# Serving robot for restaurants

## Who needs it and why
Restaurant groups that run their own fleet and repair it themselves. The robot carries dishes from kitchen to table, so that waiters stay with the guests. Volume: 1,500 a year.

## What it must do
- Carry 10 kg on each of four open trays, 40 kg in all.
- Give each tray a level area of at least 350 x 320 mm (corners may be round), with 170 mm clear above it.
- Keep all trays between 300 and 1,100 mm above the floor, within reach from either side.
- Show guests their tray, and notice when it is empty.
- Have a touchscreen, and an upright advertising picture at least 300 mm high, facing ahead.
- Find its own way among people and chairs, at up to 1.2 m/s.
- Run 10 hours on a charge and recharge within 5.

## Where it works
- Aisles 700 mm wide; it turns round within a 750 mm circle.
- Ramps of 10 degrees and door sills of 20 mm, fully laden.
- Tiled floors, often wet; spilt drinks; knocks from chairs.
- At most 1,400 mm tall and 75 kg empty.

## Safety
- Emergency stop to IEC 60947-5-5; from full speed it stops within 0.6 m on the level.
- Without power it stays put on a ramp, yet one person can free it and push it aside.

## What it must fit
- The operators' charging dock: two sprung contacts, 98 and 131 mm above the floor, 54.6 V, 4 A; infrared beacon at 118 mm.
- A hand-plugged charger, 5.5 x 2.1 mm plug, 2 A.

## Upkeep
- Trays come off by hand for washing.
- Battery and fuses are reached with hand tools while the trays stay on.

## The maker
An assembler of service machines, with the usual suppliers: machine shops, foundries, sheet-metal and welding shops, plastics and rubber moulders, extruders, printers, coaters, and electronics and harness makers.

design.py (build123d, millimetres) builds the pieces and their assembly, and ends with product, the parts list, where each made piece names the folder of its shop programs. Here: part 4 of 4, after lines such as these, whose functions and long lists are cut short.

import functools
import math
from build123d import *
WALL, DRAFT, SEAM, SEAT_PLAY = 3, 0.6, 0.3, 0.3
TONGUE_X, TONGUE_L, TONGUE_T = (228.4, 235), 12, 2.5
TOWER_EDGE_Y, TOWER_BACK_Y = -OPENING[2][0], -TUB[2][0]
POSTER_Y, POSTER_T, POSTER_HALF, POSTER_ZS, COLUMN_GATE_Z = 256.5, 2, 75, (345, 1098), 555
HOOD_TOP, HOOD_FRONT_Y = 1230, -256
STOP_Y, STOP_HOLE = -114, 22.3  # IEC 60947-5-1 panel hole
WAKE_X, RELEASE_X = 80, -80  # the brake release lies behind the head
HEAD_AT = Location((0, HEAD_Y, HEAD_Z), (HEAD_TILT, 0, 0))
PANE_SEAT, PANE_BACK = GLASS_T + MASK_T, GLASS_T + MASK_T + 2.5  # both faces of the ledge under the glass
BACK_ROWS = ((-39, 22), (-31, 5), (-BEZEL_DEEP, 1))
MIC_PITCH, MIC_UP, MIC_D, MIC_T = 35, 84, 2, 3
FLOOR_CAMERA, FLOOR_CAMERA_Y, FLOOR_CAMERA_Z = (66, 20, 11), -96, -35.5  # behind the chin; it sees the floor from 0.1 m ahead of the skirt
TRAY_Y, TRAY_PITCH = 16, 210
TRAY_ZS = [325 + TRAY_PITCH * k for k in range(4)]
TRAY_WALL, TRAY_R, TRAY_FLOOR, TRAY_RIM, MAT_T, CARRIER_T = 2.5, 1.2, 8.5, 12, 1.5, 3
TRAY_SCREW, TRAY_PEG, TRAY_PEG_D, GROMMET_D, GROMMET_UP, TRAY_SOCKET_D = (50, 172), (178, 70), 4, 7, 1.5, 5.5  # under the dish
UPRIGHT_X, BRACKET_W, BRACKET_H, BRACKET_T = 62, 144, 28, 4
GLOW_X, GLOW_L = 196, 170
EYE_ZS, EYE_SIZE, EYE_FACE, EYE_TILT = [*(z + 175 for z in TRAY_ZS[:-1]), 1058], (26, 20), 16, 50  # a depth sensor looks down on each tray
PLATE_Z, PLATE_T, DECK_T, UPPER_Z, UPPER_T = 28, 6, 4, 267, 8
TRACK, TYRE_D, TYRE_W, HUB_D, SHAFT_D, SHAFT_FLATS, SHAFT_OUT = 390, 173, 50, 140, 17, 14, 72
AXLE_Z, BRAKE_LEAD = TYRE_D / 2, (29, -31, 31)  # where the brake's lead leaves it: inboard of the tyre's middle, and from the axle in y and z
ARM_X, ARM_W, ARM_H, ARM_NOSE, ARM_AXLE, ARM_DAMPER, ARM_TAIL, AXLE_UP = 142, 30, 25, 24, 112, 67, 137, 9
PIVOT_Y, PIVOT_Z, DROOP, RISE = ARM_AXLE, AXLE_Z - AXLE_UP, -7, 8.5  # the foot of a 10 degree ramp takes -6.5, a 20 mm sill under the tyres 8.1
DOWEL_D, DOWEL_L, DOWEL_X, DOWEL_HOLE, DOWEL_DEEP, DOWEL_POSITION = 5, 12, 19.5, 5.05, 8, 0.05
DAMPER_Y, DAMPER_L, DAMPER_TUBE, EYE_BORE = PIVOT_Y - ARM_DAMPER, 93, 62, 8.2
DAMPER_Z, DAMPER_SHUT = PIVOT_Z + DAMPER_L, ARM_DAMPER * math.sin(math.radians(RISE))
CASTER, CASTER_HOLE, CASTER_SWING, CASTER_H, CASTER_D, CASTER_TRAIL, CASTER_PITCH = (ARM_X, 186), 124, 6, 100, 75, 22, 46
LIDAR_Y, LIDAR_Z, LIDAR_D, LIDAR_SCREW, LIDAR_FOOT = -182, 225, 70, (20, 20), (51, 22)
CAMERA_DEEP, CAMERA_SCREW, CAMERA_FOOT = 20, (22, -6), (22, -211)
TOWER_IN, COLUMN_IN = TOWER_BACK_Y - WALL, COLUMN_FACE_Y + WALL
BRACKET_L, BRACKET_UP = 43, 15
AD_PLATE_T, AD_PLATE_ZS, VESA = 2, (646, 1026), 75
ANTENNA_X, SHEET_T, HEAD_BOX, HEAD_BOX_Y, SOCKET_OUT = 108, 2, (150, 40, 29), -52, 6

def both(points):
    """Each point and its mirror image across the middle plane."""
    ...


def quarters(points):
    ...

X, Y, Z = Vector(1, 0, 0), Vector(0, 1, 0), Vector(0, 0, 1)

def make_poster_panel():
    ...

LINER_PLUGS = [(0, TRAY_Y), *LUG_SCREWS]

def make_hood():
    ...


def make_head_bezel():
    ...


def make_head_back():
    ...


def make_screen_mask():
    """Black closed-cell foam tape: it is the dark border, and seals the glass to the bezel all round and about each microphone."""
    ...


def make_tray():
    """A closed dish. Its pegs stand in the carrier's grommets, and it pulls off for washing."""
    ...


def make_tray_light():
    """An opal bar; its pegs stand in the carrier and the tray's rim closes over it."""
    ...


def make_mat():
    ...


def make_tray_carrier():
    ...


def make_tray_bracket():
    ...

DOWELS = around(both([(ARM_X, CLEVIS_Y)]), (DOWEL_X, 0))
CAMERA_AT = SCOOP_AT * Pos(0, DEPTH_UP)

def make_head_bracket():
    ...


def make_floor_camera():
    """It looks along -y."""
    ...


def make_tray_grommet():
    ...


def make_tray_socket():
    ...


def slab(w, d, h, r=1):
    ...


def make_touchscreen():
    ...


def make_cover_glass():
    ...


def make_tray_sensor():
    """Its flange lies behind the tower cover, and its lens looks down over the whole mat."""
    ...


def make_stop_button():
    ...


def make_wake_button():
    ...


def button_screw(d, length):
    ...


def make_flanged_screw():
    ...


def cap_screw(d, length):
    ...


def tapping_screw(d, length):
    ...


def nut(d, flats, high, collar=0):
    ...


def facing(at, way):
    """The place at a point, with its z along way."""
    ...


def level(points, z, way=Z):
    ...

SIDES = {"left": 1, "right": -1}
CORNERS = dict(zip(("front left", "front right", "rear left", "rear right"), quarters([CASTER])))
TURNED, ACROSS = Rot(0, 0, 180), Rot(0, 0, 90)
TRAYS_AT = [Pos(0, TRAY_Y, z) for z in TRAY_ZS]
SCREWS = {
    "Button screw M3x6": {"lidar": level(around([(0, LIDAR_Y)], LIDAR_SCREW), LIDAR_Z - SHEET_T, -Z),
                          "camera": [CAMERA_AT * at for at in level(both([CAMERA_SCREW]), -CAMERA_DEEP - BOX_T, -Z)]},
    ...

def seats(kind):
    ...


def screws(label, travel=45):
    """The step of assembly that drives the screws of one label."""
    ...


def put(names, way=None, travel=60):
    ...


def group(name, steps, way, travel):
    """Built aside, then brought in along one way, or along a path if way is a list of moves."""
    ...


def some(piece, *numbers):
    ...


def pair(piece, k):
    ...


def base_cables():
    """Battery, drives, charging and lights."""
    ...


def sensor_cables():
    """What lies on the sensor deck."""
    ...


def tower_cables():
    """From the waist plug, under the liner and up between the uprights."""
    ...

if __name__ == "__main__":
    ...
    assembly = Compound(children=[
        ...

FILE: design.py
        facing((0, POSTER_Y + POSTER_T, 0), -Y) * make_poster_panel(),  # Poster panel-1
        *[Pos(0, TOWER_BACK_Y, z) * make_tray_sensor() for z in EYE_ZS],  # Tray sensor
        Location() * make_head_bracket(),  # Head bracket-1
        Location() * make_hood(),  # Hood-1
        Pos(0, STOP_Y, HOOD_TOP) * make_stop_button(),  # Stop button-1
        facing((0, STOP_Y, HOOD_TOP - WALL), -Z) * nut(22, 27, 5),  # Stop button nut-1
        Pos(WAKE_X, STOP_Y, HOOD_TOP) * make_wake_button(),  # Wake button-1
        facing((WAKE_X, STOP_Y, HOOD_TOP - WALL), -Z) * nut(16, 19, 3),  # Wake button nut-1
        Pos(RELEASE_X, STOP_Y, HOOD_TOP) * make_wake_button(),  # Brake release button-1
        facing((RELEASE_X, STOP_Y, HOOD_TOP - WALL), -Z) * nut(16, 19, 3),  # Panel nut-4
        HEAD_AT * make_head_back(),  # Head back-1
        HEAD_AT * make_head_bezel(),  # Head bezel-1
        HEAD_AT * Pos(0, 0, -PANE_SEAT) * make_screen_mask(),  # Screen mask-1
        HEAD_AT * make_cover_glass(),  # Cover glass-1
        HEAD_AT * make_touchscreen(),  # Touchscreen-1
        HEAD_AT * Pos(0, FLOOR_CAMERA_Y, FLOOR_CAMERA_Z) * make_floor_camera(),  # Floor camera-1
        HEAD_AT * Pos(0, MIC_UP, -PANE_BACK - MIC_T) * slab(3 * MIC_PITCH + 15, 10, MIC_T),  # Microphone array-1
        *[HEAD_AT * Pos(x, 0, BACK_ROWS[0][0] + WALL) * slab(14, 60, 1) for x in (ANTENNA_X, -ANTENNA_X)],  # Antenna
        *[Pos(0, TOWER_IN, z) * make_tray_bracket() for z in TRAY_ZS],  # Tray bracket
        *[Pos(0, COLUMN_IN, z) * TURNED * make_tray_bracket() for z in TRAY_ZS],  # Tray bracket
        *[at * make_tray_carrier() for at in TRAYS_AT],  # Tray carrier
        *[tray * at * make_tray_grommet() for tray in TRAYS_AT for at in level(quarters([TRAY_PEG]), CARRIER_T)],  # Tray grommet
        *[facing((0, TOWER_IN + BRACKET_T, z + BRACKET_UP), Y) * make_tray_socket() for z in TRAY_ZS],  # Tray socket
        *[at * make_tray() for at in TRAYS_AT],  # Tray
        *[at * turn * make_tray_light() for at in TRAYS_AT for turn in (Location(), TURNED)],  # Tray light
        *[at * Pos(x, 0, CARRIER_T) * slab(5, GLOW_L, 2) for at in TRAYS_AT for x in (GLOW_X, -GLOW_X)],  # Tray LED strip
        *[at * Pos(0, 0, TRAY_FLOOR) * make_mat() for at in TRAYS_AT],  # Mat
        *[at * button_screw(3, 6) for at in seats("Button screw M3x6")],  # Button screw M3x6
        *[at * button_screw(3, 12) for at in seats("Button screw M3x12")],  # Button screw M3x12
        *[at * button_screw(4, 6) for at in seats("Button screw M4x6")],  # Button screw M4x6
        *[at * button_screw(4, 8) for at in seats("Button screw M4x8")],  # Button screw M4x8
        *[at * button_screw(4, 10) for at in seats("Button screw M4x10")],  # Button screw M4x10
        *[at * button_screw(5, 10) for at in seats("Button screw M5x10")],  # Button screw M5x10
        *[at * button_screw(5, 12) for at in seats("Button screw M5x12")],  # Button screw M5x12
        *[at * button_screw(5, 16) for at in seats("Button screw M5x16")],  # Button screw M5x16
        *[at * button_screw(6, 10) for at in seats("Button screw M6x10")],  # Button screw M6x10
        *[at * button_screw(6, 14) for at in seats("Button screw M6x14")],  # Button screw M6x14
        *[at * button_screw(6, 16) for at in seats("Button screw M6x16")],  # Button screw M6x16
        *[at * make_flanged_screw() for at in seats("Flanged screw M8x16")],  # Flanged screw M8x16
        *[at * cap_screw(6, 25) for at in seats("Cap screw M6x25")],  # Cap screw M6x25
        *[at * cap_screw(8, 30) for at in seats("Cap screw M8x30")],  # Cap screw M8x30
        *[at * cap_screw(8, 40) for at in seats("Cap screw M8x40")],  # Cap screw M8x40
        *[at * tapping_screw(2.9, 9.5) for at in seats("Small tapping screw")],  # Small tapping screw
        *[at * tapping_screw(3.5, 9.5) for at in seats("Tapping screw")],  # Tapping screw
        *[at * tapping_screw(3.5, 13) for at in seats("Long tapping screw")],  # Long tapping screw
        *[at * tapping_screw(3.5, 16) for at in seats("Rim screw")],  # Rim screw
    ])

    WHITE, BLACK, OPAL = "#f2f2f4 plastic", "#1c1c1e plastic", "#d5dcff plastic"
    MADE = [
        ("ABS", WHITE, ["Front shell", "Rear shell", "Tower shell", "Column shell", "Hood", "Head bezel", "Light trough"]),
        ("ABS", BLACK, ["Skirt", "Rear skirt", "Fascia", "Left insert", "Right insert", "Left tip", "Right tip", "Deck cover", "Liner", "Tower cover", "Column cover", "Head back", "Tray"]),
        ("ABS", "#6f6e6b paint", ["Front rim", "Rear rim"]),
        ("PC", OPAL, ["Left light", "Right light", "Rear light"]),
        ("PC", "#f0f2ff plastic", ["Tray light"]),
        ("TPE", "#e2e2de plastic", ["Port cap"]),
        ("acrylic", "#121212 plastic", ["Poster panel"]),
        ("silicone", "#28282a plastic", ["Mat"]),
        ("foam", "black rubber", ["Battery pad", "Screen mask"]),
        ("mild steel S235", "black paint", ["Bottom plate", "Tray bracket"]),
        ("mild steel S235", "zinc steel", ["Sensor deck", "Waist lug", "Swing arm", "Axle clamp", "Foot bracket", "Head bracket", "Display plate", "Battery bracket", "Battery strap",
                                           "Lidar bracket", "Camera bracket", "Socket bracket", "Waist bracket", "Skirt lug", "Caster riser"]),
        ("structural steel S355", "zinc steel", ["Caster bridge", "Caster arm"]),
        ("free-cutting steel 11SMnPb30", "blackened steel", ["Base post", "Slot post"]),
        ("stainless steel 303", "stainless steel", ["Pivot pin"]),
        ("aluminium 6063-T6", "aluminium", ["Tower upright", "Column upright", "Pivot clevis", "Damper clevis"]),
        ("aluminium 5052-H32", "black paint", ["Tray carrier", "Upper deck"]),
        ("brass C260", "nickel", ["Charging strip"]),
        ("brass C360", "nickel", ["Strip stud"]),
        ("FR4", "green plastic", ["Power board", "Tray board", "Light board"]),
    ]
    HUB = "brushless servo hub motor 6.5 inch, 48 V 100 W, 6 N m rated, 18 N m peak, 160 rpm, spring-applied brake 10 N m 7 W, 4096-count encoder, two 6003 bearings, 173 x 50 tyre, IP65"
    SWIVEL = "plate swivel castor 75 x 25 polyurethane, 100 high, 70 kg, double ball race"
    DAMPER = "hydraulic damper, 16 mm steel tube, 103 eye to eye, 20 stroke, 1.5 kN, with bump rubber"

    def unit(name, finish, grams, material="ABS", threads=()):
        return {"bought": name, "finish": finish, "grams": grams, "material": material, **({"threads": list(threads)} if threads else {})}

    def thread(d, pitch, z0, z1, places=((0, 0),), male=False):
        return [{"male": male, "d": d, "pitch": pitch, "from": [x, y, z0], "to": [x, y, z1]} for x, y in places]

    STEEL, ALLOY = "mild steel S235", "aluminium 6061-T6"
    BOUGHT = {
        "Hub stator": unit(HUB, "steel", 1550, STEEL), "Hub rotor": unit(HUB, "aluminium", 1420, ALLOY), "Tyre": unit(HUB, "black rubber", 700, "rubber"),
        "Hub brake": unit(HUB, "black paint", 450, STEEL), "Hub bearing inner ring": unit(HUB, "steel", 14, "bearing steel 100Cr6"), "Hub bearing outer ring": unit(HUB, "steel", 26, "bearing steel 100Cr6"),
        "Caster plate": unit(SWIVEL, "zinc steel", 150, STEEL), "Caster fork": unit(SWIVEL, "zinc steel", 180, STEEL), "Caster wheel": unit(SWIVEL, "dark grey plastic", 110, "PA6"),
        "Damper body": unit(DAMPER, "black paint", 70, STEEL), "Damper rod": unit(DAMPER, "steel", 35, STEEL),
        "Pivot bush": unit("flanged sintered bronze bush 12 x 16 x 12, flange 20 x 2", "bronze", 9, "sintered bronze"),
        "Droop buffer": unit("rubber buffer 20 x 15 with M6 stud", "black rubber", 10, "rubber", thread(6, 1, 0, -PLATE_T, male=True)),
        "Battery": unit("cased lithium-ion battery pack 48 V 17.5 Ah, 25 A, with protection board, thermistor, SMBus gauge and XT60 socket", "#2463b8 plastic", 3800),
        "Motor driver": unit("two-channel hub servo driver 48 V, 10 A rated and 20 A peak a channel, CAN, quick-stop input, high-side brake output 48 V 1 A", "black paint", 430, ALLOY),
        "Contactor": unit("DC contactor 60 V 50 A, coil 12 V 2 W", BLACK, 120),
        "Fuse holder": unit("covered four-way fuse holder with 58 V fuses: 25 A, 10 A and 1 A on one feed, and a separate way of 1 A", BLACK, 80),
        "Navigation computer": unit("fanless navigation computer 12 V 10 W with CAN, serial port, USB and Ethernet", "dark grey paint", 650, ALLOY),
        "Inertial sensor": unit("six-axis inertial sensor module 5 V", "dark grey paint", 30, ALLOY),
        "Lidar": unit("360 degree time-of-flight lidar 25 m, 12 V 2 W", BLACK, 190, threads=thread(3, 0.5, 0, 6, quarters([LIDAR_SCREW]))),
        "Depth camera": unit("colour depth camera, USB 5 V 2 W", "#34363a plastic", 60, ALLOY, thread(3, 0.5, -CAMERA_DEEP, 6 - CAMERA_DEEP, both([CAMERA_SCREW]))),
        "Floor camera": unit("slim stereo depth camera 0.2 to 3 m, USB 5 V 2 W", BLACK, 25, ALLOY), "Dock receiver": unit("infrared beacon receiver 10 mm, 5 V", BLACK, 2),
        "Bumper strip": unit("self-adhesive contact edge 250 x 14 with 8k2 end resistor", "#1c1c1e plastic", 15, "TPE"),
        "Front camera": unit("180 degree camera module, 14 mm barrel, USB 5 V", "#34363a plastic", 8),

        "Front sonar": unit("ultrasonic distance sensor 20 mm, 5 V", "#34363a plastic", 12), "Side sonar": unit("ultrasonic distance sensor 12 mm, 5 V", "#34363a plastic", 4),
        "Tray sensor": unit("time-of-flight depth sensor 120 x 90 degrees, 30 to 600 mm, with taught background and switch output, 5 V 0.25 W", BLACK, 10),
        "Advertising display": unit("open-frame display 15.6 inch 1920 x 1080, 12 V 8 W, VESA 75", "#0b0d0c plastic", 950, STEEL, thread(4, 0.7, 0, 8, quarters([(VESA / 2, VESA / 2)]))),
        "Advertising glass": unit("toughened smoked cover glass 206 x 357 x 2 with foam tape", "#101412 plastic", 365, "glass"),
        "Touchscreen": unit("open-frame Android touch computer 10.1 inch for a bonded cover glass, 12 V 7 W, with Ethernet, RS-232 serial port, 4G, Wi-Fi and amplifier", "#b9c9ee plastic", 560),
        "Cover glass": unit("toughened cover glass 290 x 192 x 2, cut to outline, with optical bonding film", "clear", 260, "glass"),
        "Microphone array": unit("linear four-microphone array with waterproof membranes, USB 5 V", "green plastic", 8), "Antenna": unit("self-adhesive 4G and Wi-Fi antenna", BLACK, 2),
        "Speaker": unit("loudspeaker 70 mm, 4 ohm 5 W, with gasket", BLACK, 130),
        "Tray LED strip": unit("self-adhesive side-emitting LED strip 170 mm in silicone, IP67, 12 V 0.5 W", "white plastic", 3),
        "Rear LED strip": unit("self-adhesive LED strip 325 x 10, 12 V 1 W", "white plastic", 10),
        "Stop button": unit("emergency stop switch 22 mm, short body, twist release, 2 NC, 24 V 3 A", "#d8232a plastic", 35, threads=thread(22, 1, 0, -12, male=True)),
        "Stop button nut": unit("panel nut M22 x 1", BLACK, 3, threads=thread(22, 1, 0, 5)),
        "Wake button": unit("flush push button 16 mm, 24 V 1 A", "stainless steel", 15, "stainless steel 304", thread(16, 1, 0, -12, male=True)),
        "Wake button nut": unit("panel nut M16 x 1", "zinc steel", 3, STEEL, thread(16, 1, 0, 3)),
        "Power button": unit("flush push button 16 mm, 24 V 1 A, IP65", "stainless steel", 15, "stainless steel 304", thread(16, 1, 0, -12, male=True)),
        "Brake release button": unit("flush momentary push button 16 mm, 60 V DC 1 A, IP65", "stainless steel", 15, "stainless steel 304", thread(16, 1, 0, -12, male=True)),
        "Waist socket": unit("keyed blind-mate panel socket M16 for a D-hole, 12 poles 60 V 3 A, insert floating by 1 mm", BLACK, 8, "PA6", thread(16, 1, 0, -14, male=True)),
        "Waist plug": unit("keyed blind-mate panel plug M16 for a D-hole, 12 poles 60 V 3 A, with side-entry hood", BLACK, 14, "PA6", thread(16, 1, 0, -13, male=True)),
        "Panel nut": unit("panel nut M16 x 1", "zinc steel", 3, STEEL, thread(16, 1, 0, 3)),
        "Tray socket": unit("sealed keyed two-pole socket for a 5.5 mm hole, 12 V 1 A", BLACK, 1, "PA6"), "Tray grommet": unit("grommet for a 7 mm hole in 3 mm plate, bore 3.6", "black rubber", 0.3, "silicone"),
        "Well plug": unit("push-in sealing plug for a 9.5 mm bore", BLACK, 1, "TPE"), "Stud cap": unit("hollow sealing plug for a 26 mm hole", BLACK, 2, "TPE"),
        "Flanged screw M8x16": unit("flanged button head screw M8 x 16 to ISO 7380-2, 10.9", "blackened steel", 10, "bolt steel 23MnB4", thread(8, 1.25, 0, -16, male=True)),
        "Blanking plug": unit("sealing plug for a 10 mm hole", BLACK, 1, "TPE"), "Spacer": unit("nylon spacer 3.2 x 6 x 6", "white plastic", 0.2, "PA6"),
        "Cable bushing": unit("snap bushing for a 50 mm hole in 4 mm plate", BLACK, 3, "PA6"),
        "Cable clip": unit("self-adhesive releasable cable clip 16.5 x 18", BLACK, 1, "PA6"),
        "Power switch": {"bought": "SWITCH rocker"}, "Charge socket": {"bought": "JACK 5.5x2.1"}, "Socket nut": {"bought": "ISO4035 M8x1"},
        "Ring terminal": unit("insulated ring terminal M4 for 1.5 mm2, tinned, 15 A", "tin", 1, "copper"),
        "Nut M4": {"bought": "ISO4032 M4"}, "Washer M4": {"bought": "ISO7089 M4"}, "Wave washer M4": {"bought": "DIN137 M4"},
        "Lock nut M10": {"bought": "ISO7040 M10"}, "Washer M10": {"bought": "ISO7089 M10"},
        "Lock nut M8": {"bought": "ISO7040 M8"}, "E-clip": {"bought": "DIN6799 9"}, "Dowel": {"bought": f"ISO2338 {DOWEL_D}x{DOWEL_L}"},
        "Small tapping screw": {"bought": "TAPPING 2.9x9.5", "finish": "blackened steel"},
        "Tapping screw": {"bought": "TAPPING 3.5x9.5"}, "Long tapping screw": {"bought": "TAPPING 3.5x13", "finish": "blackened steel"}, "Rim screw": {"bought": "TAPPING 3.5x16"},
        **{kind: {"bought": f"{standard} {kind.split()[-1]}", "finish": "blackened steel"}
           for kind in SCREWS for word, standard in (("Button", "ISO7380"), ("Cap", "ISO4762")) if kind.startswith(word)},
    }

    def caster(k, name):
        return [put([f"Caster plate-{k}", f"Caster fork-{k}", f"Caster wheel-{k}"], -Z, 120), screws(f"{name} caster", 130)]

    bodies, joints, loops, stops, drives, drive_units = {"chassis": ["Bottom plate-1"]}, [], [], [], [], []
    for k, (name, side) in enumerate(SIDES.items(), 1):
        arm, wheel, tube, plunger, out = f"{name} arm", f"{name} wheel", f"{name} damper", f"{name} damper rod", X * side
        eye = [side * ARM_X, DAMPER_Y]
        fixed, turning = [f"Hub stator-{k}", f"Hub brake-{k}", *pair("Hub bearing inner ring", k)], [f"Hub rotor-{k}", f"Tyre-{k}", *pair("Hub bearing outer ring", k)]
        bodies |= {arm: [f"Swing arm-{k}", *pair("Pivot bush", k), f"Axle clamp-{k}", *fixed, *screws(f"{name} clamp")["put"], *screws(f"{name} lower eye")["put"], f"Lock nut M8-{2 * k - 1}",
                         f"Caster riser-{k}", f"Caster arm-{k}", f"Caster plate-{k + 2}", *screws(f"{name} caster arm")["put"], *screws(f"rear {name} caster")["put"]],
                   wheel: turning, tube: [f"Damper body-{k}"], plunger: [f"Damper rod-{k}"]}
        joints += [{"name": f"{name} suspension", "type": "hinge", "on": "chassis", "moves": arm, "at": [side * ARM_X, PIVOT_Y, PIVOT_Z], "axis": [-1, 0, 0], "range": [DROOP, RISE], "holds_by": "load"},
                   {"name": wheel, "type": "hinge", "on": arm, "moves": wheel, "at": [side * TRACK / 2, 0, AXLE_Z], "axis": [1, 0, 0]},
                   {"name": f"{name} damper swing", "type": "hinge", "on": "chassis", "moves": tube, "at": [*eye, DAMPER_Z], "axis": [1, 0, 0]},
                   {"name": f"{name} damper stroke", "type": "slide", "on": tube, "moves": plunger, "at": [*eye, DAMPER_Z - 52], "axis": [0, 0, 1]}]
        loops.append({"between": [plunger, arm], "at": [*eye, PIVOT_Z], "axis": [1, 0, 0]})
        stops += [{"joint": f"{name} suspension", "at": DROOP, "between": [f"Swing arm-{k}", f"Droop buffer-{k}"]},
                  {"joint": f"{name} suspension", "at": RISE, "between": [f"Damper rod-{k}", f"Damper body-{k}"]}]
        drives.append({"joint": wheel, "by": [f"Hub stator-{k}", f"Hub rotor-{k}"], "rated": 6, "peak": 18, "speed": 960, "brake": True})
        drive_units += group(f"{name} drive", [
            put(f"Swing arm-{k}"), put(f"Pivot bush-{2 * k - 1}", -X), put(f"Pivot bush-{2 * k}", X), put(f"Pivot clevis-{k}", -Z), put(f"Pivot pin-{k}", out, 70), put(f"E-clip-{k}", -Y),
            put([f"Damper body-{k}", f"Damper rod-{k}"], Z), screws(f"{name} lower eye"), put(f"Lock nut M8-{2 * k - 1}", -out),
            put(fixed + turning, Z, 200), put(f"Axle clamp-{k}", Z, 120), screws(f"{name} clamp"),
            put(f"Caster riser-{k}", Z), put(f"Caster arm-{k}", Z), screws(f"{name} caster arm"), *caster(k + 2, f"rear {name}")], Z, 200)
    for k, (name, (x, y)) in enumerate(CORNERS.items(), 1):
        bodies |= {f"{name} fork": [f"Caster fork-{k}"], f"{name} caster": [f"Caster wheel-{k}"]}
        joints += [{"name": f"{name} swivel", "type": "hinge", "on": f"{name.split()[1]} arm" if y > 0 else "chassis", "moves": f"{name} fork", "at": [x, y, CASTER_H - 11], "axis": [0, 0, 1]},
                   {"name": f"{name} caster", "type": "hinge", "on": f"{name} fork", "moves": f"{name} caster", "at": [x, y + CASTER_TRAIL, CASTER_D / 2], "axis": [1, 0, 0]}]

    FOUR, AHEAD = (1, 2, 3, 4), Plane(HEAD_AT).z_dir
    liner_plugs = some("Blanking plug", *range(4, 4 + len(LINER_PLUGS))) + some("Stud cap", *FOUR)
    grommets = {k: some("Tray grommet", *range(4 * k - 3, 4 * k + 1)) for k in FOUR}
    order = [
        put("Bottom plate-1"), put(some("Droop buffer", 1, 2) + some("Dowel", *FOUR), Z), *drive_units, screws("pivot clevises"),
        put("Caster bridge-1", Z, 200), screws("bridge"), *caster(1, "front left"), *caster(2, "front right"),
        put(["Motor driver-1", "Contactor-1", "Battery bracket-1", *some("Skirt lug", 1, 2)], Z, 200), screws("driver"), screws("battery bracket"), screws("skirt lugs"),
        *group("charge port", [put("Socket bracket-1"), put("Charge socket-1", -Y), put("Socket nut-1", Y)], Z, 200), screws("socket bracket"),
        put(some("Base post", *FOUR), Z, 200), screws("plate"),
        *group("deck", [put("Sensor deck-1"), put(some("Slot post", *FOUR) + some("Cable bushing", 1, 2, 3), Z), screws("slot posts"),
                        put(["Fuse holder-1", *some("Damper clevis", 1, 2), *some("Spacer", *FOUR, 5, 6)], -Z), screws("fuse holder"), screws("damper clevises"),
                        put("Power board-1", -Z), screws("power board")], Z, 60), screws("deck"),
        screws("left upper eye"), put("Lock nut M8-2", -X, 20), screws("right upper eye"), put("Lock nut M8-4", X, 20),
        put(["Navigation computer-1", "Inertial sensor-1"], Z, 100), screws("computer"),
        *group("waist socket", [put("Waist bracket-1"), put("Waist socket-1", Z), put("Panel nut-1", -Z, 30)], Z, 100), screws("waist bracket"),
        *group("camera", [put("Camera bracket-1"), put("Depth camera-1", Plane(CAMERA_AT).z_dir), screws("camera")], Z, 120), screws("camera bracket"),
        *group("lidar", [put("Lidar bracket-1"), put("Lidar-1", Z), screws("lidar")], Z, 100), screws("lidar bracket"),
        put("Front shell-1", -Y, 300), put("Port cap-1", -Y), put("Side sonar-1", X), put("Left tip-1", X), put("Side sonar-2", -X), put("Right tip-1", -X),
        put("Front rim-1", Z, 100), put("Rear rim-1", Z, 100),
        *group("fascia", [put("Fascia-1"), put(["Left light-1", "Right light-1", "Front camera-1", *some("Front sonar", 1, 2)], Y, 100), put(some("Light board", 1, 2), Y, 100), screws("light boards")], -Y, 100),
        screws("rims"), *group("deck cover", [put("Deck cover-1"), put(["Power button-1", "Blanking plug-3"], Z), put("Panel nut-3", -Z)], Z, 100), screws("deck cover"),
        put("Skirt-1", -Z, 100), screws("skirt"), put("Bumper strip-1", -Y), put("Blanking plug-1", X), put("Blanking plug-2", -X),
        *group("battery", [put("Battery-1"), put("Battery pad-1", Y)], Y, 200), put("Battery strap-1", Y, 200), screws("battery", 200),
        *group("rear shell", [put("Rear shell-1"), put("Dock receiver-1", -Y, 300), *group("rear lamp", [put("Light trough-1"), put("Rear LED strip-1", Y)], -Y, 300),
                              put("Rear light-1", Y), put("Left insert-1", X), put("Right insert-1", -X),
                              *(step for k in (1, 2) for step in group(f"contact {k}", [put(f"Charging strip-{k}"), put(pair("Strip stud", k), -Y)], Y, 60)),
                              *(put(names, -Y) for names in (some("Washer M4", *FOUR), some("Ring terminal", 1, 2), some("Wave washer M4", *FOUR), some("Nut M4", *FOUR)))], Y, 300),
        *group("rear skirt", [put("Rear skirt-1"), put("Power switch-1", Y)], [[0, TONGUE_L + 2, 0], [0, 0, -4], [0, 300, 0]], 0), screws("rear skirt"),
        *group("upper deck", [put("Upper deck-1"), put("Waist plug-1", Z), put("Panel nut-2", -Z)], Z, 60), put(some("Washer M10", *FOUR), Z), put(some("Lock nut M10", *FOUR), Z),
        *group("tower frame", [put("Foot bracket-1"), put(some("Tower upright", 1, 2), Z, 80), screws("tower foot"), put(some("Cable clip", *FOUR, 5, 6), Y)], Z, 60),
        *group("column frame", [put("Foot bracket-2"), put("Column upright-1", Z, 80), screws("column foot")], Z, 60), screws("feet"),
        put("Liner-1", Z, 850), screws("liner"), put(some("Well plug", *FOUR), Z),
        put(some("Spacer", 7, 8, 9, 10), -Y, 80), put("Tray board-1", -Y, 80), screws("tray board"),
        *group("display", [put("Display plate-1"), put("Advertising display-1", -Y), screws("display")], -Y, 80), screws("display plate"), put("Head bracket-1", -Y, 120), screws("head bracket"),
        *group("tower cover", [put("Tower cover-1"), put(some("Tray sensor", *FOUR), -Y)], [[0, 120, 0], [450, 0, 0]], 0), screws("tower cover"),
        {"put": ["Column cover-1"], "path": [[0, -60, 0], [450, 0, 0]]}, screws("column cover"),
        *group("tower shell", [put("Tower shell-1"), put(["Advertising glass-1", "Speaker-1"], Y, 300), screws("speaker"), put(pair("Waist lug", 1), Y)], -Y, 300), screws("tower shell", 70),
        *group("column shell", [put("Column shell-1"), put(pair("Waist lug", 2), -Y)], Y, 300), screws("column shell"), screws("waist"), put(liner_plugs, Z), put("Poster panel-1", Y),
        *group("hood", [put("Hood-1"), put(["Stop button-1", "Wake button-1", "Brake release button-1"], Z), put(["Stop button nut-1", "Wake button nut-1", "Panel nut-4"], -Z)], Z, 220),
        *group("head back", [put("Head back-1"), put([*some("Antenna", 1, 2), "Floor camera-1"], AHEAD)], AHEAD, 100), screws("head"),
        *group("head front", [put("Head bezel-1"), put(["Touchscreen-1", "Microphone array-1"], -AHEAD), screws("touchscreen"), put("Screen mask-1", AHEAD), put("Cover glass-1", AHEAD)], AHEAD, 100),
        screws("bezel"),
        {"put": some("Tray bracket", *FOUR), "path": [[0, 60, 0], [0, 0, 40], [450, 0, 0]]}, screws("front brackets"), put(some("Tray socket", *FOUR), Y),
        {"put": some("Tray bracket", 5, 6, 7, 8), "path": [[0, -60, 0], [0, 0, 40], [450, 0, 0]]}, screws("rear brackets"),
    ]
    for k in FOUR:
        lift = [[0, 0, 40], [500, 0, 0]]
        order += [*group(f"carrier {k}", [put(f"Tray carrier-{k}"), put(pair("Tray LED strip", k) + pair("Tray light", k) + grommets[k], Z)], lift, 0),
                  screws(f"carrier {k}"), {"put": [f"Tray-{k}"], "path": lift}, {"put": [f"Mat-{k}"], "path": lift}]

    # Trims, panes, diffusers and small sensors are bonded with tape or sealant, the waist lugs with structural acrylic; the films are left out
    BONDED = {"Fascia-1": ["Left light-1", "Right light-1", "Front camera-1", *some("Front sonar", 1, 2)], "Rear shell-1": ["Left insert-1", "Right insert-1", "Rear light-1", "Light trough-1", "Dock receiver-1"],
              "Light trough-1": ["Rear LED strip-1"], "Front shell-1": ["Left tip-1", "Right tip-1", *some("Side sonar", 1, 2)],
              "Tower shell-1": ["Advertising glass-1", *pair("Waist lug", 1)], "Column shell-1": ["Poster panel-1", *pair("Waist lug", 2)],
              "Tower upright-1": some("Cable clip", 1, 3, 5), "Tower upright-2": some("Cable clip", 2, 4, 6), "Tower cover-1": some("Tray sensor", *FOUR), "Battery-1": ["Battery pad-1"],
              "Head bezel-1": ["Screen mask-1", "Microphone array-1"], "Cover glass-1": ["Screen mask-1", "Touchscreen-1"],
              "Head back-1": [*some("Antenna", 1, 2), "Floor camera-1"], "Skirt-1": ["Bumper strip-1"],
              **{f"Tray carrier-{k}": pair("Tray LED strip", k) for k in FOUR}}
    # The bushes are sold at r7 and the dowels at m6 for their H7 bores; both are drawn at the nominal size
    PRESSED = {"Swing arm-1": pair("Pivot bush", 1), "Swing arm-2": pair("Pivot bush", 2), "Bottom plate-1": some("Dowel", *FOUR), "Liner-1": some("Well plug", *FOUR),
               **{f"Tray-{k}": grommets[k] for k in FOUR}}
    SNAPPED = {"Front shell-1": ["Port cap-1"], "Skirt-1": some("Blanking plug", 1, 2), "Rear skirt-1": ["Power switch-1"], "Deck cover-1": ["Blanking plug-3"], "Liner-1": liner_plugs,
               "Sensor deck-1": some("Cable bushing", 1, 2, 3), **{f"Tray carrier-{k}": grommets[k] for k in FOUR}, **{f"Tray bracket-{k}": [f"Tray socket-{k}"] for k in FOUR}}
    SOLDERED = {f"Charging strip-{k}": pair("Strip stud", k) for k in (1, 2)}

    product = {
        "name": "Four-tray restaurant delivery robot",
        "yearly": 1500,
        "pieces": {name: {"folder": name.lower().replace(" ", "_"), "material": material, "finish": finish} for material, finish, names in MADE for name in names} | BOUGHT,
        "bodies": bodies,
        "joins": [[copy, on, how] for how, table in (("glue", BONDED), ("press", PRESSED), ("snap", SNAPPED), ("solder", SOLDERED)) for on, copies in table.items() for copy in copies]
        + [[f"Mat-{k}", f"Tray-{k}", "rests"] for k in FOUR],
        # The dowel holes are reamed through hardened jig bushes, and each pair is tried with a two-pin gauge
        "tolerances": {name: {"general": "ISO 2768-mK", "datums": [[0, 0, seat], *([x, y, PLATE_T / 2] for x, y in places[:2])],
                              "features": [{"at": [x, y, PLATE_T / 2], "size": "H7", "position": DOWEL_POSITION} for x, y in places]}
                       for name, seat, places in (("Bottom plate", PLATE_T, DOWELS), ("Pivot clevis", 0, both([(DOWEL_X, 0)])))},
        "joints": joints, "loops": loops, "stops": stops, "drives": drives,
        "rolls": {"along": [0, -1, 0], "wheels": [["left wheel", "Tyre-1"], ["right wheel", "Tyre-2"]] + [[f"{name} caster", f"Caster wheel-{k}"] for k, name in enumerate(CORNERS, 1)]},
        "tools": [{"on": f"Tray-{k}", "at": [0, TRAY_Y, z + TRAY_FLOOR], "payload_kg": 10} for k, z in enumerate(TRAY_ZS, 1)],
        "carries": [{"on": [f"Tray-{k}"], "newtons": 100} for k in FOUR],
        # 48 V, 25 A: battery > 25 A fuse > contactor > motor driver, 2 x 4 mm2. The driver feeds each hub motor (3 A, 9 A peak) and reads its encoder and thermistor
        #   through one 6 mm cable that enters the hollow shaft. It takes its orders from the computer over CAN, which starts at 0.5 m/s2 and keeps to 0.3 m/s astern and on ramps.
        # 48 V, 1 A: the contactor's output > 1 A fuse > power board, which precharges the driver through that tap and sees a welded contactor by it.
        # 48 V, 0.3 A: each spring brake has its own lead from the power board, where two diodes join two feeds. One is the driver's brake output. The other is battery > 1 A fuse >
        #   waist connector > release button on the hood, past rocker and contactor: while it is held, the quick-stop input is open and a stopped or switched-off robot rolls.
        #   The robot shuts down with 3 % of its charge left, which holds the brakes off for over an hour; a charger in the socket feeds them too.
        # 48 V, 7.5 A: battery > 10 A fuse > power board, whose rocker switch isolates the rest. The strips (54.6 V, 4 A) and the socket (2 A) charge through a diode each.
        # Stop: one contact of the button opens the driver's quick-stop input, and the driver brakes at 1.5 m/s2 into the battery (0.5 m from 1.2 m/s) and drops the brakes.
        #   The other contact opens the contactor 1 to 1.8 s later, whatever the computers do. Without supply the brakes hold 2 x 10 N m; a laden 10 degree ramp asks 2 x 8.3.
        #   The power board watches both contacts and the driver's supply, and closes the contactor again only after a reset on the touchscreen.
        #   A charger in the socket opens the quick-stop input too.
        # 12 V, 3 A, base (1.7 A at most): power board > navigation computer, lidar, contactor coil, and by three switches both light boards and the rear LED strip.
        # 12 V, 3 A, tower (2.3 A at most): power board > waist connector > tray board > both displays, and by a fuse, four switches and the tray sockets the eight tray LED strips.
        # 5 V, 0.5 A: the power board's controller. It reads the power button, the bumper strip, the dock receiver, both charging inputs and the battery's gauge, talks to the
        #   computer by a serial link, and switches both 12 V rails off once the computers have shut down.
        # 5 V from the computer's ports: depth camera, front camera, inertial sensor and four sonars. 5 V from the tray board: four tray sensors (0.2 A).
        # The touchscreen, on Ethernet from the computer, serves the floor camera, the advertising display, the speaker, the microphones, the antennas and the wake button.
        #   By its RS-232 port it tells the tray board which tray to light, and learns which are laden.
        # The frame is tied to the battery's minus by one green wire. Twin leads are drawn round, without their plugs and service loops
        "cables": base_cables() + sensor_cables() + tower_cables(),
        "order": order,
        "show": [{"move": {"roll": 900}, "seconds": 2}, {"light": True, "seconds": 1.2},
                 {"move": {"roll": 840, **{f"{name} swivel": 180 for name in CORNERS}}, "seconds": 0.8}, {"move": {"roll": 0}, "seconds": 2}],
        "spec": {"size": [490, 580, 1273], "grams": 72000, "volts": 48, "watts": 70, "run_hours": 10},
    }
